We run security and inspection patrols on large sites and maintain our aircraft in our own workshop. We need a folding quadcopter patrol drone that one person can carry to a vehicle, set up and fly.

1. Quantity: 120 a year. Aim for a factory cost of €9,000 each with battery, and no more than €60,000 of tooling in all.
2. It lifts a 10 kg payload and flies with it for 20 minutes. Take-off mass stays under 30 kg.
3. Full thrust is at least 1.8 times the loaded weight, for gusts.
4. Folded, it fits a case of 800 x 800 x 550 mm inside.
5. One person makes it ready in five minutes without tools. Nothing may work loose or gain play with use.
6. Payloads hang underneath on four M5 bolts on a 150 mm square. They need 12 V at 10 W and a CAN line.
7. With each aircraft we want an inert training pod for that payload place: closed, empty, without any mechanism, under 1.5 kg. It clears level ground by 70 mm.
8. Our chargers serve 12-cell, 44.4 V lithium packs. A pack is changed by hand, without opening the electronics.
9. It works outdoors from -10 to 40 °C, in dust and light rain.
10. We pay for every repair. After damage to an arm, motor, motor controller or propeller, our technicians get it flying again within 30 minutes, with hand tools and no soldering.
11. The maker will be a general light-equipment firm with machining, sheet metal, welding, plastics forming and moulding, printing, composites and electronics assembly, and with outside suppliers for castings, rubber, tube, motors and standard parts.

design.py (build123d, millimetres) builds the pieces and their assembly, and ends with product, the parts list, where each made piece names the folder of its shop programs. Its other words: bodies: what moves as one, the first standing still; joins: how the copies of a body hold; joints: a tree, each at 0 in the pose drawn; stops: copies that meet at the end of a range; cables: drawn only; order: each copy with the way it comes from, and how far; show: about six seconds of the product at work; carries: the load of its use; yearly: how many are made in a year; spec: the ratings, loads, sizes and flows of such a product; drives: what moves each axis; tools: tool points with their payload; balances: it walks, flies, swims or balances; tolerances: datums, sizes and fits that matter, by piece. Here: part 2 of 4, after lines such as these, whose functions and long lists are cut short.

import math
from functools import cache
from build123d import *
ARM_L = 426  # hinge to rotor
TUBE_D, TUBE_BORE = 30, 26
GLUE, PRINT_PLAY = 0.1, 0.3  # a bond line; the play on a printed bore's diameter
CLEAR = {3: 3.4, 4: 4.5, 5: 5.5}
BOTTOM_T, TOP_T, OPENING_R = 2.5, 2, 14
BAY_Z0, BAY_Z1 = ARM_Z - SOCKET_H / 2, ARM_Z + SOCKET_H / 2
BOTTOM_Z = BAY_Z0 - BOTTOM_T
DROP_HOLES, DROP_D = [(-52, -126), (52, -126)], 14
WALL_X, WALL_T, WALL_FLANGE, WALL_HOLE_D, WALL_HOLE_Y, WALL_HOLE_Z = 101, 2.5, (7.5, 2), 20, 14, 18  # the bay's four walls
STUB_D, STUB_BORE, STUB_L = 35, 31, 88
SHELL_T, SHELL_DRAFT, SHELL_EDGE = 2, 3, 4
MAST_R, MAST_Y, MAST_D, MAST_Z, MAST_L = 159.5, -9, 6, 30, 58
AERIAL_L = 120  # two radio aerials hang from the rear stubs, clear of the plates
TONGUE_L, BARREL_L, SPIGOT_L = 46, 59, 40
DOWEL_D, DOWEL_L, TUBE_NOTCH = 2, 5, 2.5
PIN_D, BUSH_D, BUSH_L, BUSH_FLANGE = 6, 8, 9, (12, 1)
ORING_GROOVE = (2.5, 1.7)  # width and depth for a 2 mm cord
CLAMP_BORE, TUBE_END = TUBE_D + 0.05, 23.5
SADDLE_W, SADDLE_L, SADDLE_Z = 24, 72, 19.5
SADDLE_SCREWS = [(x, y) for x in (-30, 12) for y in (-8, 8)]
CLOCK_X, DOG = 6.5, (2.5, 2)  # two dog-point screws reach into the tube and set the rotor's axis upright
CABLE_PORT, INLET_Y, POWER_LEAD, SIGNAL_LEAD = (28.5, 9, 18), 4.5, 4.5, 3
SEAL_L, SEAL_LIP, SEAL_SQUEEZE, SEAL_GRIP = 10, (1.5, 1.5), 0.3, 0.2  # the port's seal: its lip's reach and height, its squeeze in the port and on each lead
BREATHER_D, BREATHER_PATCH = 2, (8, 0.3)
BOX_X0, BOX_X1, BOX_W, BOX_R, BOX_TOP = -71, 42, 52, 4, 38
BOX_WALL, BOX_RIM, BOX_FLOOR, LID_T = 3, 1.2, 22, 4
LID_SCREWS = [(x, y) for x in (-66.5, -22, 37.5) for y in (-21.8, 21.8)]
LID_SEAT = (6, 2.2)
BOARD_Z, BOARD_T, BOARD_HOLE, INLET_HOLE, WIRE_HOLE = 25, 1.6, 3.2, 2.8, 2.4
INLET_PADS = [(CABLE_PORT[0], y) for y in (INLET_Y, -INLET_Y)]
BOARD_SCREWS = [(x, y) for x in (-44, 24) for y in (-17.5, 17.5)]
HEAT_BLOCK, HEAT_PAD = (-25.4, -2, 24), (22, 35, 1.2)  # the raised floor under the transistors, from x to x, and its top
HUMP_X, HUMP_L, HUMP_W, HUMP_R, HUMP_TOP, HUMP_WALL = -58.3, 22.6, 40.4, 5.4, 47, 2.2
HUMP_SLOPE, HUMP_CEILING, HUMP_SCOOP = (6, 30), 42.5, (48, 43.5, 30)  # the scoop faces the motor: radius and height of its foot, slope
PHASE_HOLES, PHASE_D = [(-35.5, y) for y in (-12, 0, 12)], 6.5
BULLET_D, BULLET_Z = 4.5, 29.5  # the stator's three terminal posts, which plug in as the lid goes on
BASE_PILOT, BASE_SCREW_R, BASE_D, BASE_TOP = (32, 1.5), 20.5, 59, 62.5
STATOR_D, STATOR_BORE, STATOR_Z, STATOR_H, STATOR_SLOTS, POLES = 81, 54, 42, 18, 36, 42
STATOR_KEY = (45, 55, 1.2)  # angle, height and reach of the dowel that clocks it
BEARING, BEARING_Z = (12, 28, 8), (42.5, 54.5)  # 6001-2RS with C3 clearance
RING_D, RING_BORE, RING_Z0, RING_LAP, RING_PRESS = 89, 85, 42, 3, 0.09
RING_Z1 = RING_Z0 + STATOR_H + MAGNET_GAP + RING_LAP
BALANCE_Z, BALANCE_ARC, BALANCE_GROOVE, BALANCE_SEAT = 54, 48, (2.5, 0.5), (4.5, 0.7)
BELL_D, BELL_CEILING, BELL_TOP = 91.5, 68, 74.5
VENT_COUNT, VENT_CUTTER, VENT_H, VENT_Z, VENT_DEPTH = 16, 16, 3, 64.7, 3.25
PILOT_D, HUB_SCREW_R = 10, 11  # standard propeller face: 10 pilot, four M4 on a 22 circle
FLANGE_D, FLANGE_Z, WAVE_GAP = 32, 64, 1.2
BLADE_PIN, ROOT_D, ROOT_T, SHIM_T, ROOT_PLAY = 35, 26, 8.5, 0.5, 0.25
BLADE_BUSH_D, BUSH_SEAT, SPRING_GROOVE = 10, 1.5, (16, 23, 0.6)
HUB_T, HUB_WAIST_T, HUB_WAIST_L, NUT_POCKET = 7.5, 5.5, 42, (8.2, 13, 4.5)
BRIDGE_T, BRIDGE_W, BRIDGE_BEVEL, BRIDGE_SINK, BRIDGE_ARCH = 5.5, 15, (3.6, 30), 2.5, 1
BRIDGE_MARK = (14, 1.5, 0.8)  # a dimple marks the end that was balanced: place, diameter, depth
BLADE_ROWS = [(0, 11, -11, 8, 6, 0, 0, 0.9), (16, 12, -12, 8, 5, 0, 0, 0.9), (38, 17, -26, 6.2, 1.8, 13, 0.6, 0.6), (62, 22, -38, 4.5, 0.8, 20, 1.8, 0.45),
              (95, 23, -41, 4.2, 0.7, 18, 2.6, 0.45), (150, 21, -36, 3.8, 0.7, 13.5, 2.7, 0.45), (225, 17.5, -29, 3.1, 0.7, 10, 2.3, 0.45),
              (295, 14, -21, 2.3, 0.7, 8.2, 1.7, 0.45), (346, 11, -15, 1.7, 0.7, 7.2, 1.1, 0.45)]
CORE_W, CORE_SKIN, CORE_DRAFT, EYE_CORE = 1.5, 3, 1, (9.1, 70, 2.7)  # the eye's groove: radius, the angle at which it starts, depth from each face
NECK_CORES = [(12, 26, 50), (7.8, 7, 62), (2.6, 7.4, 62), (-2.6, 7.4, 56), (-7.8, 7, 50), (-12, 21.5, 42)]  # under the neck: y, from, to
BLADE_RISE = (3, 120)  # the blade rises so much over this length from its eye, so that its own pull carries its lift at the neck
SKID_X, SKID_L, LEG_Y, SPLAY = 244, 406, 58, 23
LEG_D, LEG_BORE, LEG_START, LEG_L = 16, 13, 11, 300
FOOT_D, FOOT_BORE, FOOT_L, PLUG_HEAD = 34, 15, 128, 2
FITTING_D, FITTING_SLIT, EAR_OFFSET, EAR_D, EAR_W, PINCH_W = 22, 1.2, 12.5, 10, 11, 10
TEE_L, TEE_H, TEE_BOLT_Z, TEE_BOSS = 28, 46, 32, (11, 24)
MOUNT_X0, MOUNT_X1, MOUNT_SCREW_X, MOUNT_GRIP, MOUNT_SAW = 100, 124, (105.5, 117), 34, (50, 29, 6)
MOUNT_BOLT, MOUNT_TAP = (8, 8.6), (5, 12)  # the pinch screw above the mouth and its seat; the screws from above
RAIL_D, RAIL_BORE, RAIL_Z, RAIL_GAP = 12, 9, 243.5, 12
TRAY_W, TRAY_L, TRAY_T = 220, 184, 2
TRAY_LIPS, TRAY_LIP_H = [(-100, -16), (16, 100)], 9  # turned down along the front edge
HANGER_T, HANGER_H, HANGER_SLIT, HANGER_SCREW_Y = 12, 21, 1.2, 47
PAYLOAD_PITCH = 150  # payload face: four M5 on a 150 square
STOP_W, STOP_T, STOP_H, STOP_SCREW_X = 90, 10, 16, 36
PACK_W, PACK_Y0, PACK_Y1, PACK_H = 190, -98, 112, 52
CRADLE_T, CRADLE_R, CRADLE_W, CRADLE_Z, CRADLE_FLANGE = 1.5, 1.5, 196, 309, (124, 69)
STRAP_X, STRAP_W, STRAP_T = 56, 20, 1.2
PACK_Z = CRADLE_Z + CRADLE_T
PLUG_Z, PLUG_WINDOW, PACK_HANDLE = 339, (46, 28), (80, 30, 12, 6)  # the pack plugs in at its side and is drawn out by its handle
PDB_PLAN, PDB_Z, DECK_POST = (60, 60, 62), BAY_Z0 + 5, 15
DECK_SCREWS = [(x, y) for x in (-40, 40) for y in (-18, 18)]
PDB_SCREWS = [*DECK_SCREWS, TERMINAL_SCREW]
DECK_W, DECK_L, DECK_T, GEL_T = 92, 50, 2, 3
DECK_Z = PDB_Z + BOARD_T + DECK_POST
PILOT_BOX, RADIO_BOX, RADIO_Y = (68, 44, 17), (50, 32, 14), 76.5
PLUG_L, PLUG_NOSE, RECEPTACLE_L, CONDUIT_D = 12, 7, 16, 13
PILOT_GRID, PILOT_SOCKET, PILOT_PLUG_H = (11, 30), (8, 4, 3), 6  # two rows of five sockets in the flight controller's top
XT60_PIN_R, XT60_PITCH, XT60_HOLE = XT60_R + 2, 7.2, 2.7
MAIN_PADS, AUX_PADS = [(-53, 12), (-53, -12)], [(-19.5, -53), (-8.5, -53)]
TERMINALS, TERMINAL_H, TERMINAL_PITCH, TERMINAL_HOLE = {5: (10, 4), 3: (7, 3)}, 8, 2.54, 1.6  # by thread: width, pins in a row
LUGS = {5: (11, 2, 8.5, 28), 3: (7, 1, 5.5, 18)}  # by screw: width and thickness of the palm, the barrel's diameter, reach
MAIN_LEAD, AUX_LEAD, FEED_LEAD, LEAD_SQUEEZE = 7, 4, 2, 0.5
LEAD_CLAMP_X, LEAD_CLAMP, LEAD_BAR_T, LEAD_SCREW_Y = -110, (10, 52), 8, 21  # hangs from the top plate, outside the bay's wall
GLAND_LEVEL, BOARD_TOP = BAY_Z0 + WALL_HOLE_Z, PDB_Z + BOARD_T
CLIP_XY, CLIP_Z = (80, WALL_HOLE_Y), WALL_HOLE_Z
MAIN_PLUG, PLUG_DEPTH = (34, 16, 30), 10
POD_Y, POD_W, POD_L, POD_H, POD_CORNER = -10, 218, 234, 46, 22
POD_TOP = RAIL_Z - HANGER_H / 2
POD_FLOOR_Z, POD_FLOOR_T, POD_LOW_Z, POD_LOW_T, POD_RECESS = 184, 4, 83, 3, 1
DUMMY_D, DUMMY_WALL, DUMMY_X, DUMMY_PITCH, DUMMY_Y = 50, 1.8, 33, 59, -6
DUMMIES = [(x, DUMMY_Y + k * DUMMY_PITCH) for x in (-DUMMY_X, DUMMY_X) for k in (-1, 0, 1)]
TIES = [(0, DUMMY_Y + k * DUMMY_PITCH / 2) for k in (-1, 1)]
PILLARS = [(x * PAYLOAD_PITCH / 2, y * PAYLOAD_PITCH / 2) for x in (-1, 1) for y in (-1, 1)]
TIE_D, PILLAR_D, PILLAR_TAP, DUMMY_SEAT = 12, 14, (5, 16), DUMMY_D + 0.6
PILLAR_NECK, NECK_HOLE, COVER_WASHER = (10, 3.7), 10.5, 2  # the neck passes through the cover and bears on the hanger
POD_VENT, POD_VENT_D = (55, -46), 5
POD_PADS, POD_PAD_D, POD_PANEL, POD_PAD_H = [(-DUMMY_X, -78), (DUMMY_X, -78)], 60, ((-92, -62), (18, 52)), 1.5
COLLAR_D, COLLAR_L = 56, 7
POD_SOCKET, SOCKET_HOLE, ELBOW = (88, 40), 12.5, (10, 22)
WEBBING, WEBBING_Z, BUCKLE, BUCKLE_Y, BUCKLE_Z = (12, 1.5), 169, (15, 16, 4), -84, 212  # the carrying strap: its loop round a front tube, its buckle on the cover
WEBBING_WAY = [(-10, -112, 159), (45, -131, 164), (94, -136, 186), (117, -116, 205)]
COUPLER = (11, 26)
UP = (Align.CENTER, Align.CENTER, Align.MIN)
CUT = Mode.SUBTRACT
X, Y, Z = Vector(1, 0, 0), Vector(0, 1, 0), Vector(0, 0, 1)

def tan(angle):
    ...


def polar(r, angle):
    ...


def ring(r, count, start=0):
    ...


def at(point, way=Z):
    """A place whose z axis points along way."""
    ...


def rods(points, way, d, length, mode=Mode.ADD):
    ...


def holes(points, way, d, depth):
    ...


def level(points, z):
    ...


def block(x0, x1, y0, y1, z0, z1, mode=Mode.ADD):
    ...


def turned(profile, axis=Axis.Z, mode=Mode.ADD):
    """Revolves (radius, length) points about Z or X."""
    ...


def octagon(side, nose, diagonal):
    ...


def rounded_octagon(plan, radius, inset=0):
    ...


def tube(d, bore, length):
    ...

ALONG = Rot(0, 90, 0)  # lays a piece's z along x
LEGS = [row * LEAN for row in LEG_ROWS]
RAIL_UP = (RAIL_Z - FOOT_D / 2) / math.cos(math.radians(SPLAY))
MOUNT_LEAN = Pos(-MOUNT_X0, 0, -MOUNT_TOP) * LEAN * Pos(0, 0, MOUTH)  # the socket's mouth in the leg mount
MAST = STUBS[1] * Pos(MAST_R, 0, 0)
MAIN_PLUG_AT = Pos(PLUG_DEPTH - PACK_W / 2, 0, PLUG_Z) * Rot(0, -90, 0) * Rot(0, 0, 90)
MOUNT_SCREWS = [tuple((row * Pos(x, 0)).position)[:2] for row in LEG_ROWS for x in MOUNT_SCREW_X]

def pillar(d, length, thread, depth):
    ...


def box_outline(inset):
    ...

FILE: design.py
def box_room(inset, bosses=()):
    """The room inside the housing's walls and screw posts."""
    with BuildSketch(mode=Mode.PRIVATE) as room:
        with Locations(((BOX_X0 + BOX_X1) / 2, 0)):
            Rectangle(BOX_X1 - BOX_X0 - 2 * (BOX_WALL + inset), BOX_W - 2 * (BOX_WALL + inset))
        for x, y in [*LID_SCREWS, *bosses]:
            r = 3.4 + inset
            with Locations((x + math.copysign(5, x) * (x in (LID_SCREWS[0][0], LID_SCREWS[-1][0])), y + math.copysign(5, y))):
                RectangleRounded(2 * r + 10 * (x in (LID_SCREWS[0][0], LID_SCREWS[-1][0])), 2 * r + 10, r - 0.9, mode=CUT)
        fillet(room.vertices().filter_by(lambda v: abs(v.Y) > BOX_W / 2 - BOX_WALL - inset - 0.01 or v.X < BOX_X0 + BOX_WALL + inset + 0.01
                                         or v.X > BOX_X1 - BOX_WALL - inset - 0.01), 2.05 - 2 * inset)
    return room.sketch


def box_wells():
    """The room before and behind the raised floor."""
    with BuildSketch(mode=Mode.PRIVATE) as wells:
        for x, end in zip(HEAT_BLOCK, (Align.MAX, Align.MIN)):
            with Locations((x, 0)):
                RectangleRounded(-BOX_X0, BOX_W - 2 * BOX_WALL, 2.05, align=(end, Align.CENTER))
        add(box_room(0, BOARD_SCREWS), mode=Mode.INTERSECT)
    return wells.sketch


@cache
def make_controller_housing():
    with BuildPart() as part:
        with BuildSketch(Plane.XY.offset(SADDLE_Z)):
            add(box_outline(0))
        extrude(amount=BOX_TOP - SADDLE_Z)
        for z, room in ((BOX_TOP - LID_T, box_outline(BOX_RIM)), (BOARD_Z, box_room(0)), (HEAT_BLOCK[2], box_room(0, BOARD_SCREWS)), (BOX_FLOOR, box_wells())):
            with BuildSketch(Plane.XY.offset(z)):
                add(room)
            extrude(amount=BOX_TOP - z, mode=CUT)
        for points, d in ((SADDLE_SCREWS, CLEAR[4]), (LID_SCREWS, CLEAR[3]), (BOARD_SCREWS, 3)):
            holes(level(points, SADDLE_Z), Z, d, BOX_TOP - SADDLE_Z)
        with BuildSketch(Plane.XY.offset(SADDLE_Z)):
            for x, y in LID_SCREWS:
                SlotCenterPoint((x, 1.2 * y), (x, y), LID_SEAT[0])
        extrude(amount=LID_SEAT[1], mode=CUT)
        with BuildSketch(Plane.XY.offset(SADDLE_Z)):
            with Locations((CABLE_PORT[0], 0)):
                SlotOverall(CABLE_PORT[2], CABLE_PORT[1], rotation=90)
            with Locations((HUMP_X, 0)):
                Circle(BREATHER_D / 2)
        extrude(amount=BOX_FLOOR - SADDLE_Z, mode=CUT)
    return part.part


PORT_LEADS = [(INLET_Y, POWER_LEAD), (-INLET_Y, POWER_LEAD), (0, SIGNAL_LEAD)]


@cache
def make_port_seal():
    """Silicone of 50 Shore A, drawn at its free size. Its lip lies on the housing's floor, at z = 0."""
    (_, wide, length), (reach, high) = CABLE_PORT, SEAL_LIP
    with BuildPart() as part:
        for out, amount in ((SEAL_SQUEEZE, -SEAL_L), (reach, high)):
            with BuildSketch():
                SlotOverall(length + 2 * out, wide + 2 * out, rotation=90)
            extrude(amount=amount)
        chamfer(part.edges().group_by(Axis.Z)[0], 0.8)
        for y, d in PORT_LEADS:
            holes([(0, y, high)], -Z, d - 2 * SEAL_GRIP, SEAL_L + high)
    return part.part


BASE_SCREWS = ring(BASE_SCREW_R, 4, 45)
SINK_M4 = 9.2


@cache
def make_controller_lid():
    """Carries the motor. The liquid sealant that it is bedded in is left undrawn"""
    under, (deep, slope) = BOX_TOP - LID_T, HUMP_SLOPE
    with BuildPart() as part:
        with BuildSketch(Plane.XY.offset(under)):
            add(box_outline(BOX_RIM + 0.1))
        extrude(amount=LID_T)
        with BuildSketch(Plane.XY.offset(BOX_TOP)):
            with Locations((HUMP_X, 0)):
                RectangleRounded(HUMP_L, HUMP_W, HUMP_R)
        extrude(amount=HUMP_TOP - BOX_TOP)
        chamfer(part.edges().group_by(Axis.Z)[-1], deep * tan(slope), deep, reference=part.faces().sort_by(Axis.Z)[-1])
        r, z, rise = HUMP_SCOOP
        turned([(r, z), (r + (HUMP_TOP - z) / tan(rise), HUMP_TOP), (r - (HUMP_TOP - z) / tan(rise), HUMP_TOP)], mode=CUT)
        with BuildSketch(Plane.XY.offset(under)):
            with Locations((HUMP_X, 0)):
                RectangleRounded(HUMP_L - 2 * HUMP_WALL, HUMP_W - 2 * HUMP_WALL, HUMP_R - HUMP_WALL)
        extrude(amount=HUMP_CEILING - under, mode=CUT)
        holes([(0, 0, BOX_TOP)], -Z, BASE_PILOT[0], BASE_PILOT[1] + 0.2)
        holes(level(LID_SCREWS, under), Z, 3, LID_T)
        holes(level(PHASE_HOLES, under), Z, PHASE_D, LID_T)
        with Locations(*[at(p, -Z) for p in level(BASE_SCREWS, under)]):
            CounterSinkHole(CLEAR[4] / 2, SINK_M4 / 2, LID_T, 90)
    return part.part


@cache
def make_controller_board():
    with BuildPart() as part:
        with BuildSketch():
            add(box_room(0.5))
            for points, d in ((BOARD_SCREWS, BOARD_HOLE), (INLET_PADS, INLET_HOLE), (PHASE_HOLES, WIRE_HOLE)):
                with Locations(*points):
                    Circle(d / 2, mode=CUT)
        extrude(amount=BOARD_T)
    return part.part


BASE_Z0 = BOX_TOP - BASE_PILOT[1]
BASE_OUT_TOP = [(STATOR_BORE / 2 - 0.6, BASE_TOP), ((STATOR_BORE - 0.06) / 2, BASE_TOP - 0.6), ((STATOR_BORE - 0.06) / 2, STATOR_Z), (BASE_D / 2, STATOR_Z), (BASE_D / 2, BOX_TOP)]
BASE_OUT_LOW = [(BASE_PILOT[0] / 2 - 0.35, BASE_Z0), (BASE_PILOT[0] / 2 - 0.03, BASE_Z0 + 0.3), (BASE_PILOT[0] / 2 - 0.03, BOX_TOP), (BASE_D / 2, BOX_TOP)]
# The upper bearing floats on its wave washer, whose preload and the thrust both hold the lower one against its shoulder.
# Only the inner rings are tight (k5); the lower outer ring slips into its seat and is set with retaining compound.
SEAT_R, JOURNAL_R = (BEARING[1] + 0.02) / 2, (BEARING[0] + 0.005) / 2
BASE_IN_TOP = [(SEAT_R + 0.4, BASE_TOP), (SEAT_R, BASE_TOP - 0.4), (SEAT_R, BEARING_Z[1] - WAVE_GAP), (12.25, BEARING_Z[1] - WAVE_GAP)]
BASE_IN_LOW = [(SEAT_R + 0.4, BASE_Z0), (SEAT_R, BASE_Z0 + 0.4), (SEAT_R, BEARING_Z[0] + BEARING[2]), (12.25, BEARING_Z[0] + BEARING[2])]
BASE_LIGHTEN, LIGHTEN_D, BASE_TAP = ring(BASE_SCREW_R, 4), 8.5, (4, 10)
KEY_WAY = Vector(polar(1, STATOR_KEY[0]))
KEY_AT = KEY_WAY * (STATOR_BORE / 2 + STATOR_KEY[2] - DOWEL_L) + Z * STATOR_KEY[1]


@cache
def make_motor_base():
    with BuildPart() as part:
        turned(BASE_OUT_TOP[:-1] + BASE_OUT_LOW[::-1] + BASE_IN_LOW + BASE_IN_TOP[::-1])
        holes(level(BASE_SCREWS, BOX_TOP), Z, *BASE_TAP)
        holes(level(BASE_LIGHTEN, BOX_TOP), Z, LIGHTEN_D, BASE_TOP - BOX_TOP)
        holes([KEY_AT - KEY_WAY], KEY_WAY, DOWEL_D, DOWEL_L + 1)
    return part.part


# The bell's spigot is pressed and bonded inside the flux ring, so that warmth tightens it
LAP_R, LAP_Z, LAP_BORE_R = (RING_BORE + RING_PRESS) / 2, RING_Z1 - RING_LAP, STATOR_D / 2 + 0.5
BELL_OUT = [(20, BELL_TOP), (BELL_D / 2 - 1.75, BELL_CEILING + 1.9), (BELL_D / 2, BELL_CEILING + 0.9), (BELL_D / 2, RING_Z1)]
BELL_SPIGOT = [(LAP_R - 0.3, LAP_Z), (LAP_R, LAP_Z + 0.3), (LAP_R, RING_Z1)]
BELL_RECESS = (RING_BORE / 2 + 0.7, VENT_Z + 0.2, VENT_Z + VENT_H - 0.2)  # the air way behind the vents: radius, from, to
BELL_IN = [(LAP_BORE_R, LAP_Z), (LAP_BORE_R, BELL_CEILING), (PILOT_D / 2, BELL_CEILING)]
HUB_SCREWS = ring(HUB_SCREW_R, 4, 45)
VENT_R = BELL_D / 2 - VENT_DEPTH + VENT_CUTTER / 2


@cache
def make_bell():
    with BuildPart() as part:
        turned([(PILOT_D / 2, BELL_TOP), *BELL_OUT, *BELL_SPIGOT[::-1], *BELL_IN])
        r, z0, z1 = BELL_RECESS
        holes([(0, 0, z0)], Z, 2 * r, z1 - z0)
        holes(level(ring(VENT_R, VENT_COUNT), VENT_Z), Z, VENT_CUTTER, VENT_H)
        holes(level(HUB_SCREWS, BELL_TOP), -Z, CLEAR[4], BELL_TOP - BELL_CEILING)
    return part.part


BALANCE_CUTTER, BALANCE_START, RING_LEAD = 20, 4, 0.4
BALANCE_TURNS = (0, BALANCE_ARC + BALANCE_START)  # a seat at each end of the groove
BALANCE_SEATS = [Rot(0, 0, turn) * Pos(RING_D / 2 - BALANCE_SEAT[1], 0, BALANCE_Z) * ALONG for turn in BALANCE_TURNS]


@cache
def make_flux_ring():
    wide, deep = BALANCE_GROOVE
    with BuildPart() as part:
        turned([(RING_BORE / 2, RING_Z0), (RING_D / 2, RING_Z0), (RING_D / 2, RING_Z1), (RING_BORE / 2, RING_Z1)])
        chamfer(part.edges().filter_by(GeomType.CIRCLE).group_by(SortBy.RADIUS)[-1], RING_LEAD)
        with BuildSketch(Plane.XY.offset(BALANCE_Z - wide / 2)):
            SlotArc(CenterArc((0, 0), RING_D / 2 - deep + BALANCE_CUTTER / 2, BALANCE_START, BALANCE_ARC - BALANCE_START), BALANCE_CUTTER)
        extrude(amount=wide, mode=CUT)
        with Locations(*BALANCE_SEATS):
            Cylinder(BALANCE_SEAT[0] / 2, 2, align=UP, mode=CUT)
    return part.part


FOOT_RING_Z, FOOT_RING_TOP, FOOT_RING_R = RING_Z0 - 1.2, RING_Z0 + 2.5, (RING_D - RING_PRESS) / 2
FOOT_RING_IN = [(FOOT_RING_R, FOOT_RING_TOP), (FOOT_RING_R, RING_Z0), (RING_BORE / 2 - 1, RING_Z0), (RING_BORE / 2 - 1, FOOT_RING_Z)]


@cache
def make_foot_ring():
    with BuildPart() as part:
        turned([*FOOT_RING_IN, (BELL_D / 2, FOOT_RING_Z), (BELL_D / 2, FOOT_RING_TOP)])
    return part.part


SHAFT_TOP, SHAFT_TAP = BELL_TOP + 4.5, (5, 12)
SHAFT_LOW = [(JOURNAL_R - 0.5, BEARING_Z[0]), (JOURNAL_R, BEARING_Z[0] + 0.5), (JOURNAL_R, BASE_TOP), (7.5, BASE_TOP),
             (7.5, FLANGE_Z), (FLANGE_D / 2, FLANGE_Z), (FLANGE_D / 2, BELL_CEILING)]
SHAFT_HIGH = [(PILOT_D / 2 - 0.5, SHAFT_TOP), (PILOT_D / 2 - 0.015, SHAFT_TOP - 0.5), (PILOT_D / 2 - 0.015, BELL_CEILING), (FLANGE_D / 2, BELL_CEILING)]


@cache
def make_rotor_shaft():
    with BuildPart() as part:
        turned([(0, BEARING_Z[0]), *SHAFT_LOW[:-1], *SHAFT_HIGH[::-1], (0, SHAFT_TOP)])
        holes([(0, 0, BEARING_Z[0])], Z, *SHAFT_TAP)
        holes(level(HUB_SCREWS, FLANGE_Z), Z, 4, BELL_CEILING - FLANGE_Z)
    return part.part


BLADE_PINS, BLADE_BOLT_HOLE, BRIDGE_SEAT = [(-BLADE_PIN, 0), (BLADE_PIN, 0)], 5.2, 10


@cache
def make_hub_plate():
    """Each wave spring lies in a groove of its top, in plain sight, before washers and blade go on."""
    inner, outer, groove = SPRING_GROOVE
    with BuildPart() as part:
        with BuildSketch():
            SlotCenterToCenter(2 * BLADE_PIN, ROOT_D)
            with Locations(*BLADE_PINS):
                Circle(BLADE_BOLT_HOLE / 2, mode=CUT)
            with Locations(*HUB_SCREWS):
                Circle(CLEAR[4] / 2, mode=CUT)
            Circle(PILOT_D / 2, mode=CUT)
        extrude(amount=HUB_T)
        block(-HUB_WAIST_L / 2, HUB_WAIST_L / 2, -ROOT_D, ROOT_D, HUB_WAIST_T, HUB_T, CUT)
        with BuildSketch():
            with Locations(*BLADE_PINS):
                SlotOverall(NUT_POCKET[1], NUT_POCKET[0])
        extrude(amount=NUT_POCKET[2], mode=CUT)
        holes(level(BLADE_PINS, HUB_T), -Z, BLADE_BUSH_D, BUSH_SEAT)
        with BuildSketch(Plane.XY.offset(HUB_T)), Locations(*BLADE_PINS):
            Circle(outer / 2)
            Circle(inner / 2, mode=CUT)
        extrude(amount=-groove, mode=CUT)
    return part.part


def bridge_waist():
    """What is milled from both sides of the bridge."""
    with BuildSketch(mode=Mode.PRIVATE) as waist:
        with GridLocations(1, BRIDGE_W + ROOT_D, 1, 2):
            RectangleRounded(HUB_WAIST_L + 2, ROOT_D, 5.2)
    return waist.sketch


@cache
def make_hub_bridge():
    deep, slope = BRIDGE_BEVEL
    with BuildPart() as part:
        with BuildSketch():
            SlotCenterToCenter(2 * BLADE_PIN, ROOT_D)
        extrude(amount=BRIDGE_T)
        chamfer(part.edges().group_by(Axis.Z)[-1], deep / tan(slope), deep, reference=part.faces().sort_by(Axis.Z)[-1])
        extrude(bridge_waist(), BRIDGE_T, mode=CUT)
        block(-HUB_WAIST_L / 2, HUB_WAIST_L / 2, -ROOT_D, ROOT_D, 0, BRIDGE_ARCH, CUT)
        holes(level(BLADE_PINS, 0), Z, BLADE_BOLT_HOLE, BRIDGE_T)
        holes(level(BLADE_PINS, 0), Z, BLADE_BUSH_D, BUSH_SEAT)
        holes(level(BLADE_PINS, BRIDGE_T), -Z, BRIDGE_SEAT, BRIDGE_SINK)
        holes([(BRIDGE_MARK[0], 0, BRIDGE_T)], -Z, *BRIDGE_MARK[1:])
    return part.part


def chord_z(x, y, pitch):
    high, length = BLADE_RISE
    share = min(max(x - ROOT_D / 2, 0) / length, 1)
    return high * share * (2 - share) + y * tan(pitch)


def blade_stations(count=55):
    """The rows at even steps, on curves that never overshoot them."""
    rates = [[(v - u) / (b[0] - a[0]) for u, v in zip(a, b)] for a, b in zip(BLADE_ROWS, BLADE_ROWS[1:])]
    slopes = [rates[0], *([2 * p * q / (p + q) if p * q > 0 else 0 for p, q in zip(a, b)] for a, b in zip(rates, rates[1:])), rates[-1]]
    for i in range(count):
        x = BLADE_ROWS[0][0] + (BLADE_ROWS[-1][0] - BLADE_ROWS[0][0]) * i / (count - 1)
        k = max(k for k, row in enumerate(BLADE_ROWS[:-1]) if row[0] <= x)
        h = BLADE_ROWS[k + 1][0] - BLADE_ROWS[k][0]
        t = (x - BLADE_ROWS[k][0]) / h
        yield [(1 + 2 * t) * (1 - t) ** 2 * a + t * (1 - t) ** 2 * h * p + t * t * (3 - 2 * t) * b + t * t * (t - 1) * h * q
               for a, b, p, q in zip(BLADE_ROWS[k], BLADE_ROWS[k + 1], slopes[k], slopes[k + 1])]


def skin(hand, side, x, lead, trail, thick, edge, pitch, camber, full):
    """Control points of the upper skin (side 1), the lower (-1) or the camber line (0), from the leading edge back."""
    bulge = side * (thick - edge) / 1.5
    rises = ((lead, 0), (lead - 1, bulge), (lead + full * (trail - lead), bulge + 2.25 * camber), (trail, 0))
    return [Vector(x, hand * y, chord_z(x, y, pitch) + side * edge / 2 + rise) for y, rise in rises]


def blade_edges(hand, row):
    """The crowns of the rounded leading and trailing edges, where the mould parts."""
    middle, out = skin(hand, 0, *row), Y * hand * row[4] / 6
    return middle[0] + out, middle[-1] - out


def aerofoil(hand, row):
    upper, lower, (nose, tail) = skin(hand, 1, *row), skin(hand, -1, *row), blade_edges(hand, row)
    return Wire([Edge.make_bezier(*upper), Edge.make_three_point_arc(upper[-1], tail, lower[-1]),
                 Edge.make_bezier(*lower[::-1]), Edge.make_three_point_arc(lower[0], nose, upper[0])])


def blade(hand):
    """hand 1 turns anticlockwise seen from above."""
    body, (r, start, deep) = loft([Face(aerofoil(hand, row)) for row in blade_stations()]), EYE_CORE
    with BuildPart() as cores:
        with BuildSketch(Plane.XY.offset(ROOT_T / 2)):
            for y, x0, x1 in NECK_CORES:
                SlotCenterPoint(((x0 + x1) / 2, hand * y), (x0, hand * y), CORE_W - 0.1)
        extrude(amount=-2 * ROOT_T, taper=-CORE_DRAFT)
        add(Pos(0, 0, -CORE_SKIN) * body, mode=Mode.INTERSECT)
    with BuildPart() as part:
        add(body)
        turned([(0, -ROOT_T / 2), (ROOT_D / 2 - 0.1, -ROOT_T / 2), (ROOT_D / 2, 0), (ROOT_D / 2 - 0.1, ROOT_T / 2), (0, ROOT_T / 2)])
        holes([(0, 0, -ROOT_T)], Z, BLADE_BUSH_D + 0.15, 2 * ROOT_T)
        add(cores.part, mode=CUT)
        for side in (1, -1):
            with BuildSketch(Plane.XY.offset(side * ROOT_T / 2)):
                SlotArc(CenterArc((0, 0), r, start, 360 - 2 * start), CORE_W)
            extrude(amount=-side * deep, mode=CUT)
    return part.part


@cache
def make_blade_ccw():
    return blade(1)


@cache
def make_blade_cw():
    return blade(-1)

BLADE_BUSH_L, BLADE_BUSH_R, BLADE_BUSH_BORE = ROOT_T + 2 * SHIM_T + ROOT_PLAY + 2 * BUSH_SEAT, (BLADE_BUSH_D - 0.04) / 2, 5.1


@cache
def make_blade_bush():
    """Seated in hub plate and bridge, it takes the blade's pull and the bolt's whole preload; a wave spring sets the blade's friction."""
    with BuildPart() as part:
        Cylinder(BLADE_BUSH_R, BLADE_BUSH_L, align=UP)
        chamfer(part.edges().filter_by(GeomType.CIRCLE), 0.3)
        Cylinder(BLADE_BUSH_BORE / 2, BLADE_BUSH_L, align=UP, mode=CUT)
    return part.part


@cache
def make_blade_washer():
    return tube(ROOT_D - 1, BLADE_BUSH_D + 0.3, SHIM_T)


# ================================================================ undercarriage and tray
def mount_section():
    with BuildSketch(mode=Mode.PRIVATE) as section:
        Circle(FITTING_D / 2 - 0.2)
        Rectangle(EAR_OFFSET + EAR_D / 2, EAR_W, align=(Align.MAX, Align.CENTER))
        fillet(section.vertices().filter_by(lambda v: -FITTING_D / 2 < v.X < 0), 4.2)
    return section.sketch


@cache
def make_leg_mount():
    """Origin at the inner top edge."""
    r, lean = FITTING_D / 2, MOUNT_LEAN
    shoulder = [(lean * Pos(x, 0, MOUNT_GRIP)).position for x in (r + 0.5, -r - 8)]
    wide = MOUNT_X1 - MOUNT_X0
    with BuildPart(mode=Mode.PRIVATE) as socket:
        extrude(mount_section(), MOUNT_GRIP)
        holes([(0, 0, 0)], Z, LEG_D + 0.05, MOUNT_GRIP)
        chamfer(socket.edges().filter_by(GeomType.CIRCLE).group_by(Axis.Z)[0].sort_by(SortBy.LENGTH).filter_by(lambda e: e.is_closed), 0.5)
        d, out, up = MOUNT_SAW
        holes([(-out, -FITTING_SLIT / 2, up)], Y, d, FITTING_SLIT)
        for way in (Y, -Y):
            holes([(-EAR_OFFSET, 0, MOUNT_BOLT[0])], way, CLEAR[4], r)
            holes([Vector(-EAR_OFFSET, 0, MOUNT_BOLT[0]) + way * EAR_W / 2], way, MOUNT_BOLT[1], r)
    with BuildPart() as part:
        with BuildSketch(Plane.XZ):
            Polygon((0, 0), (0, -44), *[(p.X, p.Z) for p in shoulder[::-1]], (wide, 0), align=None)
            with Locations((wide / 2 + 2.5, -36)):
                SlotOverall(34, 15, rotation=98, mode=CUT)
        extrude(amount=r, both=True)
        add(lean * socket.part)
        holes([(x - MOUNT_X0, 0, 0) for x in MOUNT_SCREW_X], -Z, *MOUNT_TAP)
    return part.part


@cache
def make_skid_tee():
    """z up the leg, y along the skid."""
    with BuildPart() as part:
        rods([(0, -TEE_L / 2, 0)], Y, FITTING_D, TEE_L)
        rods([(0, -TEE_L / 2, 0), (0, TEE_L / 2 - 4, 0)], Y, FITTING_D + 1.5, 4)
        rods([(0, 0, 0)], Z, FITTING_D - 1.5, TEE_H)
        rods([(0, 0, TEE_H - 20)], Z, FITTING_D, 20)
        rods([(0, -TEE_BOSS[1] / 2, TEE_BOLT_Z)], Y, *TEE_BOSS)
        holes([(0, -TEE_BOSS[1] / 2, TEE_BOLT_Z)], Y, CLEAR[4], TEE_BOSS[1])
        holes([(0, -TEE_L / 2, 0)], Y, LEG_D + PRINT_PLAY, TEE_L)
        holes([(0, 0, LEG_START)], Z, LEG_D + PRINT_PLAY, TEE_H)
    return part.part


RAIL_WAY, LEG_COLLAR_L = Vector(-math.cos(math.radians(SPLAY)), 0, math.sin(math.radians(SPLAY))), 28


@cache
def make_leg_collar():
    with BuildPart() as part:
        Cylinder(FITTING_D / 2, LEG_COLLAR_L)
        rods([(0, 0, -LEG_COLLAR_L / 2), (0, 0, LEG_COLLAR_L / 2 - 4)], Z, FITTING_D + 1.5, 4)
        rods([(0, 0, 0)], RAIL_WAY, RAIL_D + 6, RAIL_GAP + 20)
        rods([(EAR_OFFSET, -PINCH_W / 2, 0)], Y, EAR_D, PINCH_W)
        block(FITTING_D / 2 - 2, EAR_OFFSET, -PINCH_W / 2, PINCH_W / 2, -EAR_D / 2, EAR_D / 2)
        holes([(EAR_OFFSET, -PINCH_W / 2, 0)], Y, CLEAR[4], PINCH_W)
        for way in (Y, -Y):
            holes([X * EAR_OFFSET + way * PINCH_W / 2], way, 8.6, FITTING_D / 2)
        block(0, EAR_OFFSET + EAR_D, -FITTING_SLIT / 2, FITTING_SLIT / 2, -LEG_COLLAR_L, LEG_COLLAR_L, CUT)
        Cylinder((LEG_D + 0.2) / 2, 2 * LEG_COLLAR_L, mode=CUT)
        holes([RAIL_WAY * (RAIL_GAP - 0.3)], RAIL_WAY, RAIL_D + PRINT_PLAY, 30)
    return part.part


@cache
def make_foot():
    return tube(FOOT_D, FOOT_BORE, FOOT_L)


HANGER_SCREWS = [(x * PAYLOAD_PITCH / 2, y * HANGER_SCREW_Y) for x in (-1, 1) for y in (-1, 1)]
STOP_SCREWS = [(x, -TRAY_L / 2 + STOP_T / 2 + 1) for x in (-STOP_SCREW_X, STOP_SCREW_X)]


@cache
def make_tray():
    with BuildPart() as part:
        with BuildSketch():
            RectangleRounded(TRAY_W, TRAY_L, 8)
            for y, w in ((62, 22), (22, 30)):
                with Locations((0, y), (0, -y)):
                    RectangleRounded(w, 26, 2, mode=CUT)
            with GridLocations(84, 12, 2, 13):
                SlotOverall(34, 6.5, mode=CUT)
            with GridLocations(186, 14, 2, 11):
                SlotOverall(22, 7.5, mode=CUT)
            for points, size in ((PILLARS, 5), (HANGER_SCREWS, 4), (STOP_SCREWS, 3)):
                with Locations(*points):
                    Circle(CLEAR[size] / 2, mode=CUT)
        extrude(amount=TRAY_T)
        y, t = -TRAY_L / 2, TRAY_T
        for x0, x1 in TRAY_LIPS:
            with BuildSketch(Plane.YZ.offset(x0)):
                with Locations((y, -t)):
                    Circle(2 * t)
                    Circle(t, mode=CUT)
                    Rectangle(2 * t, 2 * t, align=(Align.MAX, Align.MIN), mode=Mode.INTERSECT)
                with Locations((y - t, -t)):
                    Rectangle(t, TRAY_LIP_H - 2 * t, align=(Align.MAX, Align.MAX))
            extrude(amount=x1 - x0)
    return part.part


HANGER_WINDOW = (80, 11)


@cache
def make_payload_hanger():
    """Slit inboard of the rails, so that the payload's bolts clamp solid metal and do not squeeze the rails"""
    top = HANGER_H / 2
    with BuildPart() as part:
        with BuildSketch(Plane.YZ):
            Rectangle(TRAY_L, HANGER_H)
            SlotOverall(*HANGER_WINDOW, mode=CUT)
            with Locations((-LEG_Y, 0), (LEG_Y, 0)):
                Circle((RAIL_D + 0.05) / 2, mode=CUT)
        extrude(amount=HANGER_T / 2, both=True)
        for side in (-1, 1):
            block(-HANGER_T, HANGER_T, 0, side * LEG_Y, -HANGER_SLIT / 2, HANGER_SLIT / 2, CUT)
            holes([(0, side * PAYLOAD_PITCH / 2, top)], -Z, CLEAR[5], HANGER_H)
            holes([(0, side * HANGER_SCREW_Y, 0)], Z, CLEAR[4], top)
            holes([(0, side * HANGER_SCREW_Y, 0)], -Z, 4, top)
    return part.part


@cache
def make_tray_buffer():
    """Guards the payload's front edge and its leads."""
    with BuildPart() as part:
        with BuildSketch(Plane.XZ):
            RectangleRounded(STOP_W, STOP_H, 2, align=(Align.CENTER, Align.MAX))
            with Locations((0, -2)):
                Rectangle(2 * STOP_SCREW_X - 14, 5, mode=CUT)
        extrude(amount=STOP_T / 2, both=True)
        rods([(STOP_W / 2, 0, -STOP_H + 6)], X, 6, 9)
        holes([(x, 0, 0) for x in (-STOP_SCREW_X, STOP_SCREW_X)], -Z, 4, 9)
        holes([(side * (STOP_W / 2 - 3.5), -STOP_T / 2, -3.5) for side in (-1, 1)], Y, 2.5, 2)
    return part.part


CRADLE_H = BOTTOM_Z - CRADLE_Z
CRADLE_FRONT, CRADLE_SIDE_Y0 = PACK_Y0 - CRADLE_T - 0.5, PACK_Y0 + 4
CRADLE_SLOTS = ((26, 60), (36, 84, 5, 2))
CRADLE_SLATS = ((74, 7), (13, 3))


@cache
def make_battery_cradle():
    """A hat section with a front wall; origin under the middle of the floor."""
    half, t, r = CRADLE_W / 2, CRADLE_T, CRADLE_R
    with BuildPart() as part:
        for side in (-1, 1):
            with BuildSketch(Plane.XZ.offset(-CRADLE_SIDE_Y0)) as hat:
                Polygon(*[(side * x, z) for x, z in ((0, 0), (half, 0), (half, CRADLE_H - t), (CRADLE_FLANGE[0], CRADLE_H - t), (CRADLE_FLANGE[0], CRADLE_H),
                                                     (half - t, CRADLE_H), (half - t, t), (0, t))][::side], align=None)
                for x, z, radius in ((half, 0, r + t), (half - t, t, r), (half, CRADLE_H - t, r), (half - t, CRADLE_H, r + t)):
                    fillet(hat.vertices().sort_by_distance((side * x, z))[0], radius)
            extrude(amount=PACK_Y1 - CRADLE_SIDE_Y0, dir=Y)
        for y in (-1, 1):
            block(-2 * half, 2 * half, y * CRADLE_FLANGE[1], y * 200, CRADLE_H - 2 * (r + t), CRADLE_H, CUT)
        with BuildSketch(Plane.YZ) as front:
            y = CRADLE_FRONT
            Polygon((y, 0), (CRADLE_SIDE_Y0, 0), (CRADLE_SIDE_Y0, t), (y + t, t), (y + t, t + PACK_H), (y, t + PACK_H), align=None)
            fillet(front.vertices().sort_by_distance((y, 0))[0], r + t)
            fillet(front.vertices().sort_by_distance((y + t, t))[0], r)
        extrude(amount=half - r - t - 2, both=True)
        with BuildSketch():
            with Locations((0, (PACK_Y0 + PACK_Y1) / 2)), GridLocations(*CRADLE_SLOTS[1]):
                SlotOverall(CRADLE_SLOTS[0][1], CRADLE_SLOTS[0][0], rotation=90)
        extrude(amount=t, mode=CUT)
        with BuildSketch(Plane.YZ):
            with Locations((0, CRADLE_H / 2)), GridLocations(1, CRADLE_SLATS[1][0], 1, CRADLE_SLATS[1][1]):
                SlotOverall(*CRADLE_SLATS[0])
        extrude(amount=half, mode=CUT)
        with BuildSketch(Plane.YZ):
            with Locations((0, PLUG_Z - CRADLE_Z)):
                RectangleRounded(*PLUG_WINDOW, 4)
        extrude(amount=-half, mode=CUT)
        holes(level(MOUNT_SCREWS, CRADLE_H), -Z, CLEAR[5], t)
    return part.part


# ================================================================ avionics
def terminal_pins(d):
    count = TERMINALS[d][1]
    row = [(i - (count - 1) / 2) * TERMINAL_PITCH for i in range(count)]
    return [(x, y) for x in row for y in row]


@cache
def make_power_board():
    with BuildPart() as part:
        with BuildSketch():
            Polygon(*octagon(*PDB_PLAN), align=None)
            with Locations(*PDB_SCREWS):
                Circle(BOARD_HOLE / 2, mode=CUT)
            for pads, d in ((MAIN_PADS, 5), (AUX_PADS, 3)):
                with Locations(*pads), Locations(*terminal_pins(d)):
                    Circle(TERMINAL_HOLE / 2, mode=CUT)
            with PolarLocations(XT60_PIN_R, 4, 45), GridLocations(1, XT60_PITCH, 1, 2):
                Circle(XT60_HOLE / 2, mode=CUT)
        extrude(amount=BOARD_T)
    return part.part


@cache
def make_deck():
    with BuildPart() as part:
        with BuildSketch():
            RectangleRounded(DECK_W, DECK_L, 6)
            SlotOverall(30, 16, mode=CUT)
            with Locations(*DECK_SCREWS):
                Circle(CLEAR[3] / 2, mode=CUT)
        extrude(amount=DECK_T)
    return part.part


def lead_clamp_half(height, screw_hole):
    """Its face at z = 0 has a groove for each battery lead, a little tight."""
    with BuildPart() as part:
        with BuildSketch():
            RectangleRounded(*LEAD_CLAMP, 2)
            with GridLocations(1, 2 * LEAD_SCREW_Y, 1, 2):
                Circle(screw_hole / 2, mode=CUT)
        extrude(amount=height)
        holes([(-LEAD_CLAMP[0] / 2, y, 0) for _, y in MAIN_PADS], X, MAIN_LEAD - LEAD_SQUEEZE, LEAD_CLAMP[0])
    return part.part


@cache
def make_lead_clamp():
    return lead_clamp_half(BAY_Z1 - GLAND_LEVEL, CLEAR[3])


@cache
def make_lead_clamp_bar():
    return lead_clamp_half(LEAD_BAR_T, 4)


# ================================================================ inert ballast pod
POD_PLAN = (POD_W / 2, POD_L / 2, (POD_W + POD_L - 2 * POD_CORNER) / 2 / math.sqrt(2))
POD_PILLARS = [(x, y - POD_Y) for x, y in PILLARS]
POD_EDGE = 4


def pod_form(inset, floor):
    with BuildPart(mode=Mode.PRIVATE) as part:
        for z in (floor, POD_H - inset):
            with BuildSketch(Plane.XY.offset(z)):
                add(rounded_octagon(POD_PLAN, 18 - inset - z * tan(SHELL_DRAFT), inset + z * tan(SHELL_DRAFT)))
        loft(ruled=True)
        fillet(part.edges().group_by(Axis.Z)[-1], POD_EDGE - inset)
        with BuildSketch(Plane.XY.offset(POD_H - inset)):
            with Locations(*POD_PADS):
                Circle(POD_PAD_D / 2 - inset / 2)
            with Locations(POD_PANEL[0]):
                RectangleRounded(*[size - inset for size in POD_PANEL[1]], 4 - inset / 2)
        extrude(amount=POD_PAD_H, taper=35)
    return part.part


@cache
def make_pod_cover():
    with BuildPart() as part:
        add(pod_form(0, 0))
        add(pod_form(SHELL_T, -2), mode=CUT)
        holes(level(POD_PILLARS, 0), Z, NECK_HOLE, POD_H)
        holes([(*POD_VENT, 0)], Z, POD_VENT_D, POD_H)
    return part.part


@cache
def make_pod_floor():
    with BuildPart() as part:
        with BuildSketch():
            with Locations((0, POD_Y)):
                add(rounded_octagon(POD_PLAN, 15, SHELL_T + 0.7))
            with Locations(*PILLARS, *TIES):
                Circle(CLEAR[5] / 2, mode=CUT)
            with Locations(POD_SOCKET):
                Circle(SOCKET_HOLE / 2, mode=CUT)
        extrude(amount=POD_FLOOR_T)
        holes(level(DUMMIES, 0), Z, DUMMY_SEAT, POD_RECESS)
    return part.part


LOW_RIM = 4.5


@cache
def make_pod_lower_plate():
    r = DUMMY_D / 2 + LOW_RIM
    with BuildPart() as part:
        with BuildSketch():
            with Locations((0, DUMMY_Y)):
                RectangleRounded(2 * (DUMMY_X + r), 2 * (DUMMY_PITCH + r), r - 0.5)
            with Locations(*TIES):
                Circle(CLEAR[5] / 2, mode=CUT)
        extrude(amount=POD_LOW_T)
        with BuildSketch() as windows:
            for side in (-1, 1):
                with Locations(*[Location((side * (DUMMY_X + r - 8), y), 90 + side * 90) for _, y in TIES]):
                    RegularPolygon(10, 3)
                with Locations(Location((0, DUMMY_Y + side * (DUMMY_PITCH + r - 9)), -side * 90)):
                    RegularPolygon(12, 3)
            fillet(windows.vertices(), 1.7)
        extrude(amount=POD_LOW_T, mode=CUT)
        holes(level(DUMMIES, POD_LOW_T), -Z, DUMMY_SEAT, POD_RECESS)
    return part.part


TIE_L = POD_FLOOR_Z - POD_LOW_Z - POD_LOW_T
DUMMY_L = TIE_L + 2 * POD_RECESS - 0.4  # bonded in the lower plate, and short enough for the ties to seat
PILLAR_L = POD_TOP - POD_FLOOR_Z - POD_FLOOR_T
PILLAR_TOP = [(PILLAR_NECK[0] / 2 - 0.3, PILLAR_L), (PILLAR_NECK[0] / 2, PILLAR_L - 0.3), (PILLAR_NECK[0] / 2, PILLAR_L - PILLAR_NECK[1]), (PILLAR_D / 2, PILLAR_L - PILLAR_NECK[1])]


@cache
def make_dummy_tube():
    return tube(DUMMY_D, DUMMY_D - 2 * DUMMY_WALL, DUMMY_L)


@cache
def make_tube_collar():
    return tube(COLLAR_D, DUMMY_D + 4 * GLUE, COLLAR_L)


@cache
def make_pod_pillar():
    """The payload bolt clamps metal only; a rubber washer on the shoulder holds the cover up against the hanger."""
    with BuildPart() as part:
        turned([(0, PILLAR_L), *PILLAR_TOP, (PILLAR_D / 2, 0.3), (PILLAR_D / 2 - 0.3, 0), (0, 0)])
        holes([(0, 0, 0)], Z, *PILLAR_TAP)
        holes([(0, 0, PILLAR_L)], -Z, *PILLAR_TAP)
    return part.part


@cache
def make_pod_tie():
    return pillar(TIE_D, TIE_L, *PILLAR_TAP)


# ================================================================ bought parts
def hex_socket(z, across, depth):
    with BuildSketch(Plane.XY.offset(z), mode=Mode.PRIVATE) as socket:
        RegularPolygon(across / 2, 6, major_radius=False)
    extrude(socket.sketch, -depth, mode=CUT)


def shank(d, length):
    return [(0, -length), (0.38 * d, -length), (d / 2, -length + 0.12 * d)]


@cache
def cap_screw(d, length):
    head, key = {3: (5.5, 2.5), 4: (7, 3), 5: (8.5, 4)}[d]
    with BuildPart() as part:
        turned([*shank(d, length), (d / 2, 0), (head / 2, 0), (head / 2, 0.9 * d), (0.45 * head, d), (0, d)])
        hex_socket(d, key, 0.55 * d)
    return part.part


@cache
def button_screw(d, length):
    head, high, key = {3: (5.7, 1.65, 2), 4: (7.6, 2.2, 2.5), 5: (9.5, 2.75, 3)}[d]
    with BuildPart() as part:
        turned([*shank(d, length), (d / 2, 0), (head / 2, 0), (head / 2, 0.15 * high), (0.45 * head, 0.4 * high), (0.22 * head, high), (0, high)])
        hex_socket(high, key, 0.7 * high)
    return part.part


@cache
def countersunk_screw(d, length):
    with BuildPart() as part:
        turned([*shank(d, length), (d / 2, -0.62 * d), (1.12 * d, 0), (0, 0)])
        hex_socket(0, 0.625 * d, 0.45 * d)
    return part.part


@cache
def set_screw(d, length):
    with BuildPart() as part:
        turned([*shank(d, length), (d / 2, 0), (0, 0)])
        hex_socket(0, d / 2, 0.5 * d)
    return part.part


@cache
def thumb_screw():
    with BuildPart() as part:
        turned([*shank(4, 20), (2, 0), (4, 0), (4, 6), (8, 6), (8, 11.5), (7.5, 12), (0, 12)])
        hex_socket(12, 3, 3)
    return part.part


@cache
def dog_screw():
    with BuildPart() as part:
        turned([(0, -5), (DOG[0] / 2 - 0.02, -5), (DOG[0] / 2 - 0.02, DOG[1] - 5), (2, DOG[1] - 5), (2, 0), (0, 0)])
        hex_socket(0, 2, 1.5)
    return part.part


@cache
def dowel(d=DOWEL_D, length=DOWEL_L):
    with BuildPart() as part:
        Cylinder(d / 2, length, align=UP)
        chamfer(part.edges().filter_by(GeomType.CIRCLE), d / 10)
    return part.part


@cache
def shoulder_screw():
    with BuildPart() as part:
        turned([(0, -49.5), (2.5, -49.5), (2.5, -40), (PIN_D / 2 - 0.01, -40), (PIN_D / 2 - 0.01, 0), (5, 0), (5, 4), (4.5, 4.5), (0, 4.5)])
        hex_socket(4.5, 3, 2.5)
    return part.part


@cache
def lock_nut(d):
    across, steel, high = {3: (5.5, 2.4, 4), 4: (7, 3.2, 5), 5: (8, 4.7, 6.2), 7: (10, 2, 2), 12: (17, 4, 4)}[d]
    with BuildPart() as part:
        with BuildSketch():
            RegularPolygon(across / 2, 6, major_radius=False)
        extrude(amount=steel)
        Cylinder(0.46 * across, high, align=UP)
        Cylinder(d / 2, high, align=UP, mode=CUT)
    return part.part


@cache
def sleeve_of(d, bore, length):
    return tube(d, bore, length)


@cache
def leg_tube():
    with BuildPart() as part:
        add(tube(LEG_D, LEG_BORE, LEG_L))
        holes([(0, -LEG_D, TEE_BOLT_Z - LEG_START)], Y, 4.2, 2 * LEG_D)
    return part.part


ARM_TUBE_L = ARM_L + TUBE_END - BARREL_L


@cache
def arm_tube():
    """The notch for the hinge's dowel and the holes for the clamp's screws are cut in one jig."""
    with BuildPart() as part:
        rods([(0, 0, 0)], X, TUBE_D, ARM_TUBE_L)
        holes([(0, 0, 0)], X, TUBE_BORE, ARM_TUBE_L)
        with BuildSketch():
            SlotOverall(2 * TUBE_NOTCH, DOWEL_D + 0.05)
        extrude(amount=TUBE_D, mode=CUT)
        holes([(ARM_L + CLOCK_X - BARREL_L, -TUBE_D, 0)], Y, DOG[0], 2 * TUBE_D)
    return part.part


@cache
def slab(w, length, h, r=1):
    with BuildPart() as part:
        with BuildSketch():
            RectangleRounded(w, length, r)
        extrude(amount=h)
    return part.part


@cache
def disc(d, t):
    with BuildPart() as part:
        Cylinder(d / 2, t, align=UP)
    return part.part


@cache
def insert():
    with BuildPart() as part:
        turned([(1.5, -4), (2, -4), (2, 0), (1.5, 0)])
    return part.part


@cache
def o_ring():
    with BuildPart() as part:
        Torus((TUBE_D + ORING_GROOVE[1]) / 2, 1)
    return part.part


@cache
def stator():
    with BuildPart() as part:
        with BuildSketch():
            Circle(STATOR_D / 2)
            with PolarLocations(STATOR_D / 2, STATOR_SLOTS, 180 / STATOR_SLOTS):
                Rectangle(4, 1.8, mode=CUT)
            Circle(STATOR_BORE / 2, mode=CUT)
        extrude(amount=STATOR_H)
        with BuildSketch(Plane.XY.offset(-2.5)):
            with PolarLocations(35, STATOR_SLOTS):
                Rectangle(7.4, 4.8)
        extrude(amount=STATOR_H + 5)
        with BuildSketch(), PolarLocations(STATOR_BORE / 2, 1, STATOR_KEY[0]):
            Rectangle(2 * STATOR_KEY[2] + 0.6, DOWEL_D + 0.05)
        extrude(amount=STATOR_H, mode=CUT)
        rods(level(PHASE_HOLES, BULLET_Z - STATOR_Z), Z, BULLET_D, STATOR_Z - BULLET_Z)
        holes(level(PHASE_HOLES, BULLET_Z - STATOR_Z), Z, 3.5, 6)
    return part.part


@cache
def magnet_set():
    with BuildPart() as part:
        with BuildSketch():
            Circle(RING_BORE / 2 - 0.03)
            Circle(STATOR_D / 2 + 0.4, mode=CUT)
            with PolarLocations(STATOR_D / 2, POLES):
                Rectangle(3.2, 0.9, mode=CUT)
        extrude(amount=STATOR_H)
    return part.part


@cache
def hex_post(across, length, d=3):
    with BuildPart() as part:
        with BuildSketch():
            RegularPolygon(across / 2, 6, major_radius=False)
            Circle(d / 2, mode=CUT)
        extrude(amount=length)
    return part.part


@cache
def tube_plug():
    with BuildPart() as part:
        turned([(0, -12), (LEG_BORE / 2, -12), (LEG_BORE / 2, 0), (LEG_D / 2 - 0.3, 0), (LEG_D / 2 - 0.3, PLUG_HEAD - 0.6), (LEG_D / 2 - 1, PLUG_HEAD), (0, PLUG_HEAD)])
    return part.part


def plug_key(w, t):
    with BuildSketch(mode=Mode.PRIVATE) as key:
        Rectangle(w, t)
        chamfer(key.vertices().group_by(Axis.X)[-1], t / 4)
    return key.sketch


@cache
def battery():
    with BuildPart() as part:
        block(-PACK_W / 2, PACK_W / 2, PACK_Y0, PACK_Y1, 0, PACK_H)
        fillet(part.edges(), 4)
        with BuildSketch(Plane(Pos(0, 0, -PACK_Z) * MAIN_PLUG_AT)):
            add(plug_key(MAIN_PLUG[0] - 0.06, MAIN_PLUG[1] - 0.06))
        extrude(amount=PLUG_DEPTH, mode=CUT)
        wide, out, high, bar = PACK_HANDLE
        with BuildSketch(Plane.XY.offset(PACK_H / 2)), Locations((0, PACK_Y1)):
            RectangleRounded(wide + 2 * bar, 2 * (out + bar), 2 * bar)
            RectangleRounded(wide, 2 * out, bar, mode=CUT)
        extrude(amount=high / 2, both=True)
    return part.part


@cache
def strap():
    y0, y1, h = CRADLE_FRONT, PACK_Y1, PACK_H + CRADLE_T
    with BuildPart() as part:
        with BuildSketch(Plane.YZ):
            with Locations(((y0 + y1) / 2, h / 2)):
                RectangleRounded(y1 - y0 + 2 * STRAP_T, h + 2 * STRAP_T, STRAP_T + 0.1)
                Rectangle(y1 - y0, h, mode=CUT)
        extrude(amount=STRAP_W / 2, both=True)
    return part.part


@cache
def pod_strap():
    """Webbing that hangs from a loop round a front tube to a buckle, whose pad is stuck on the cover's side."""
    (wide, t), (long, high, proud), r = WEBBING, BUCKLE, DUMMY_D / 2
    side = POD_W / 2 - (BUCKLE_Z - POD_TOP + POD_H) * tan(SHELL_DRAFT)
    start, end = Vector(*DUMMIES[0], WEBBING_Z) + Vector(polar(r + 0.6 * t, 215)), Vector(side + proud / 2, BUCKLE_Y, BUCKLE_Z)
    way = Edge.make_spline([start, *map(Vector, WEBBING_WAY), end], [Vector(polar(1, 305)), Y])
    with BuildPart() as part:
        for k in range(25):
            ahead = way % (k / 24)
            with BuildSketch(Plane(way @ (k / 24), x_dir=Z, z_dir=(ahead.X, ahead.Y, 0))):
                Rectangle(wide, t)
        loft()
        rods([(*DUMMIES[0], WEBBING_Z - wide / 2 - 0.5)], Z, DUMMY_D + 2.4 * t, wide + 1)
        holes([(*DUMMIES[0], WEBBING_Z - wide)], Z, DUMMY_D, 2 * wide)
        with BuildSketch(Plane((side, BUCKLE_Y, BUCKLE_Z), x_dir=Y, z_dir=(1, 0, tan(SHELL_DRAFT)))):
            RectangleRounded(long, high, 2)
        extrude(amount=proud)
    return part.part


@cache
def coupler():
    d, length = COUPLER
    with BuildPart() as part:
        turned([(4, 0), (d / 2, 1), (d / 2, length / 2 - 1), (d / 2 - 0.8, length / 2), (d / 2, length / 2 + 1), (d / 2, length - 1), (4, length)])
    return part.part


@cache
def power_plug(w, t, length):
    """A keyed two-pole plug, its leads on top."""
    with BuildPart() as part:
        with BuildSketch():
            add(plug_key(w, t))
        extrude(amount=length)
        for side in (-1, 1):
            block(side * (w / 2 - 1), side * w, -t, t, 0.5 * length, 0.75 * length, CUT)
    return part.part


@cache
def lead_plug(w, t):
    with BuildPart() as part:
        add(power_plug(w, t, PLUG_L))
        extrude(plug_key(w - 2, t - 2), -PLUG_NOSE)
    return part.part


@cache
def receptacle(w, t):
    with BuildPart() as part:
        extrude(plug_key(w, t), -RECEPTACLE_L)
        extrude(plug_key(w - 2.06, t - 2.06), -PLUG_NOSE, mode=CUT)
    return part.part


@cache
def aerial():
    with BuildPart() as part:
        Cylinder(MAST_D / 2, AERIAL_L, align=UP)
        fillet(part.edges().sort_by(Axis.Z)[-1], 2)
    return part.part


@cache
def flight_controller():
    with BuildPart() as part:
        add(slab(*PILOT_BOX, 4))
        chamfer(part.edges().group_by(Axis.Z)[-1], 2)
        with BuildSketch(Plane.XY.offset(PILOT_BOX[2])), GridLocations(*PILOT_GRID, 5, 2):
            add(plug_key(*PILOT_SOCKET[:2]))
        extrude(amount=-PILOT_SOCKET[2], mode=CUT)
    return part.part


@cache
def pilot_plug():
    with BuildPart() as part:
        extrude(plug_key(*[size + 0.06 for size in PILOT_SOCKET[:2]]), PILOT_PLUG_H)
    return part.part


@cache
def terminal(d):
    """A tapped brass block on solder pins."""
    with BuildPart() as part:
        Box(TERMINALS[d][0], TERMINALS[d][0], TERMINAL_H, align=UP)
        rods(level(terminal_pins(d), 0), -Z, TERMINAL_HOLE - 0.1, BOARD_T + 1)
        holes([(0, 0, TERMINAL_H)], -Z, d, TERMINAL_H - 1)
    return part.part


@cache
def lug(d, lead):
    """A crimped ring lug; its lead leaves along x."""
    wide, t, barrel, reach = LUGS[d]
    with BuildPart() as part:
        with BuildSketch():
            Circle(wide / 2)
            Rectangle(reach / 2 + 2, barrel, align=(Align.MIN, Align.CENTER))
            Circle(d / 2 + 0.15, mode=CUT)
        extrude(amount=t)
        rods([(reach / 2, 0, barrel / 2 - t / 2)], X, barrel, reach / 2)
        holes([(reach, 0, barrel / 2 - t / 2)], -X, lead, 2)
    return part.part


@cache
def lead_bushing(lead):
    """Its two halves close on a pair of leads, and snap into the bottom plate from below."""
    r = DROP_D / 2
    with BuildPart() as part:
        turned([(0, -3), (r + 1.5, -3), (r + 1.5, 0), (r - 0.05, 0), (r - 0.05, BOTTOM_T + 0.1), (r + 0.4, BOTTOM_T + 0.1), (r - 0.6, BOTTOM_T + 3), (0, BOTTOM_T + 3)])
        holes([(side * (lead + 1) / 2, 0, -3) for side in (-1, 1)], Z, lead - LEAD_SQUEEZE / 2, BOTTOM_T + 6)
    return part.part


@cache
def panel_part(panel, tip):
    """A switch or lamp on a threaded bush; the origin is on the panel's outer face."""
    with BuildPart() as part:
        turned([(0, -14), (4.75, -14), (4.75, -panel), (3.5, -panel), (3.5, 3.5), (2.4, 3.5), (2.4, tip), (0, tip)])
        block(-3, 3, -0.3, 0.3, -19, -14)
    return part.part


@cache
def panel_socket():
    with BuildPart() as part:
        turned([(0, -10), (6, -10), (6, 0), (8.5, 0), (8.5, 3), (7.5, 3), (7.5, 16), (6, 18), (0, 18)])
        rods([(0, 0, ELBOW[0])], X, 12, ELBOW[1])
    return part.part


@cache
def grommet(hole, bore, panel):
    with BuildPart() as part:
        turned([(bore / 2, -1.5), (hole / 2 + 2, -1.5), (hole / 2 + 2, 0), (hole / 2, 0), (hole / 2, panel), (hole / 2 + 2, panel), (hole / 2 + 2, panel + 1.5),
                (bore / 2, panel + 1.5)])
    return part.part


@cache
def membrane_grommet():
    """Drawn whole; its membrane closes round the leads that are pushed through it"""
    with BuildPart() as part:
        add(grommet(WALL_HOLE_D, WALL_HOLE_D - 3, WALL_T))
        rods([(0, 0, 1)], Z, WALL_HOLE_D - 3, 0.5)
    return part.part


@cache
def cable_grip():
    with BuildPart() as part:
        turned([(CONDUIT_D / 2, -2), (17, -2), (17, 0), (STUB_BORE / 2 + 0.2, 0), (STUB_BORE / 2 + 0.2, 6), (STUB_BORE / 2 - 2, 6), (STUB_BORE / 2 - 2, 0), (8.5, 0), (8.5, 6), (CONDUIT_D / 2, 6)])
    return part.part


@cache
def cable_clamp():
    with BuildPart() as part:
        block(-8, 8, -8, 8, 0, 2)
        block(-4, 4, -3, 3, 2, CLIP_Z)
        rods([(-4, 0, CLIP_Z)], X, 11, 8)
        holes([(-4, 0, CLIP_Z)], X, 8, 8)
    return part.part


@cache
def phase_grommet():
    r, bore = PHASE_D / 2, BULLET_D / 2 - 0.1
    with BuildPart() as part:
        turned([(bore, 1), (r + 1, 1), (r + 1, 0), (r, 0), (r, -LID_T), (r + 1, -LID_T), (r + 1, -LID_T - 1.5), (bore, -LID_T - 1.5)])
    return part.part


@cache
def bullet_pin():
    with BuildPart() as part:
        turned([(0, -2.3), (1.15, -2.3), (1.15, 0), (BULLET_D / 2, 0), (BULLET_D / 2, 2), (1.75, 2), (1.75, 7), (1, 8), (0, 8)])
    return part.part


@cache
def vent_plug():
    r = POD_VENT_D / 2
    with BuildPart() as part:
        turned([(0, -SHELL_T - 2.5), (r - 0.5, -SHELL_T - 2.5), (r + 0.4, -SHELL_T - 0.4), (r - 0.05, -SHELL_T - 0.4), (r - 0.05, 0.1), (4.5, 0.1), (4.5, 0.7), (2.5, 1.6), (0, 1.6)])
    return part.part


XT90, XT90_AT, XT30, XT30_AT = (21, 11, 22), Pos(-94, -106, 243) * Rot(0, 0, 20), (11, 6, 15), Pos(126, -104, 252) * Rot(0, 0, 40)
SPLICE_AT, SPLICE_L = at((140, -101, 220), (1, 0.3, -0.7)), 24
COUPLER_AT = at((153, 33, 215), (-0.45, 0.15, -0.9))
PILOT_Z = DECK_Z + DECK_T + GEL_T
LEG_COLLARS = [leg * Pos(0, 0, RAIL_UP) for leg in LEGS]
MAST_TOP = MAST * Pos(0, MAST_Y, MAST_Z + MAST_L) * Rot(0, 0, 45)
FLIP = Rot(180, 0, 0)
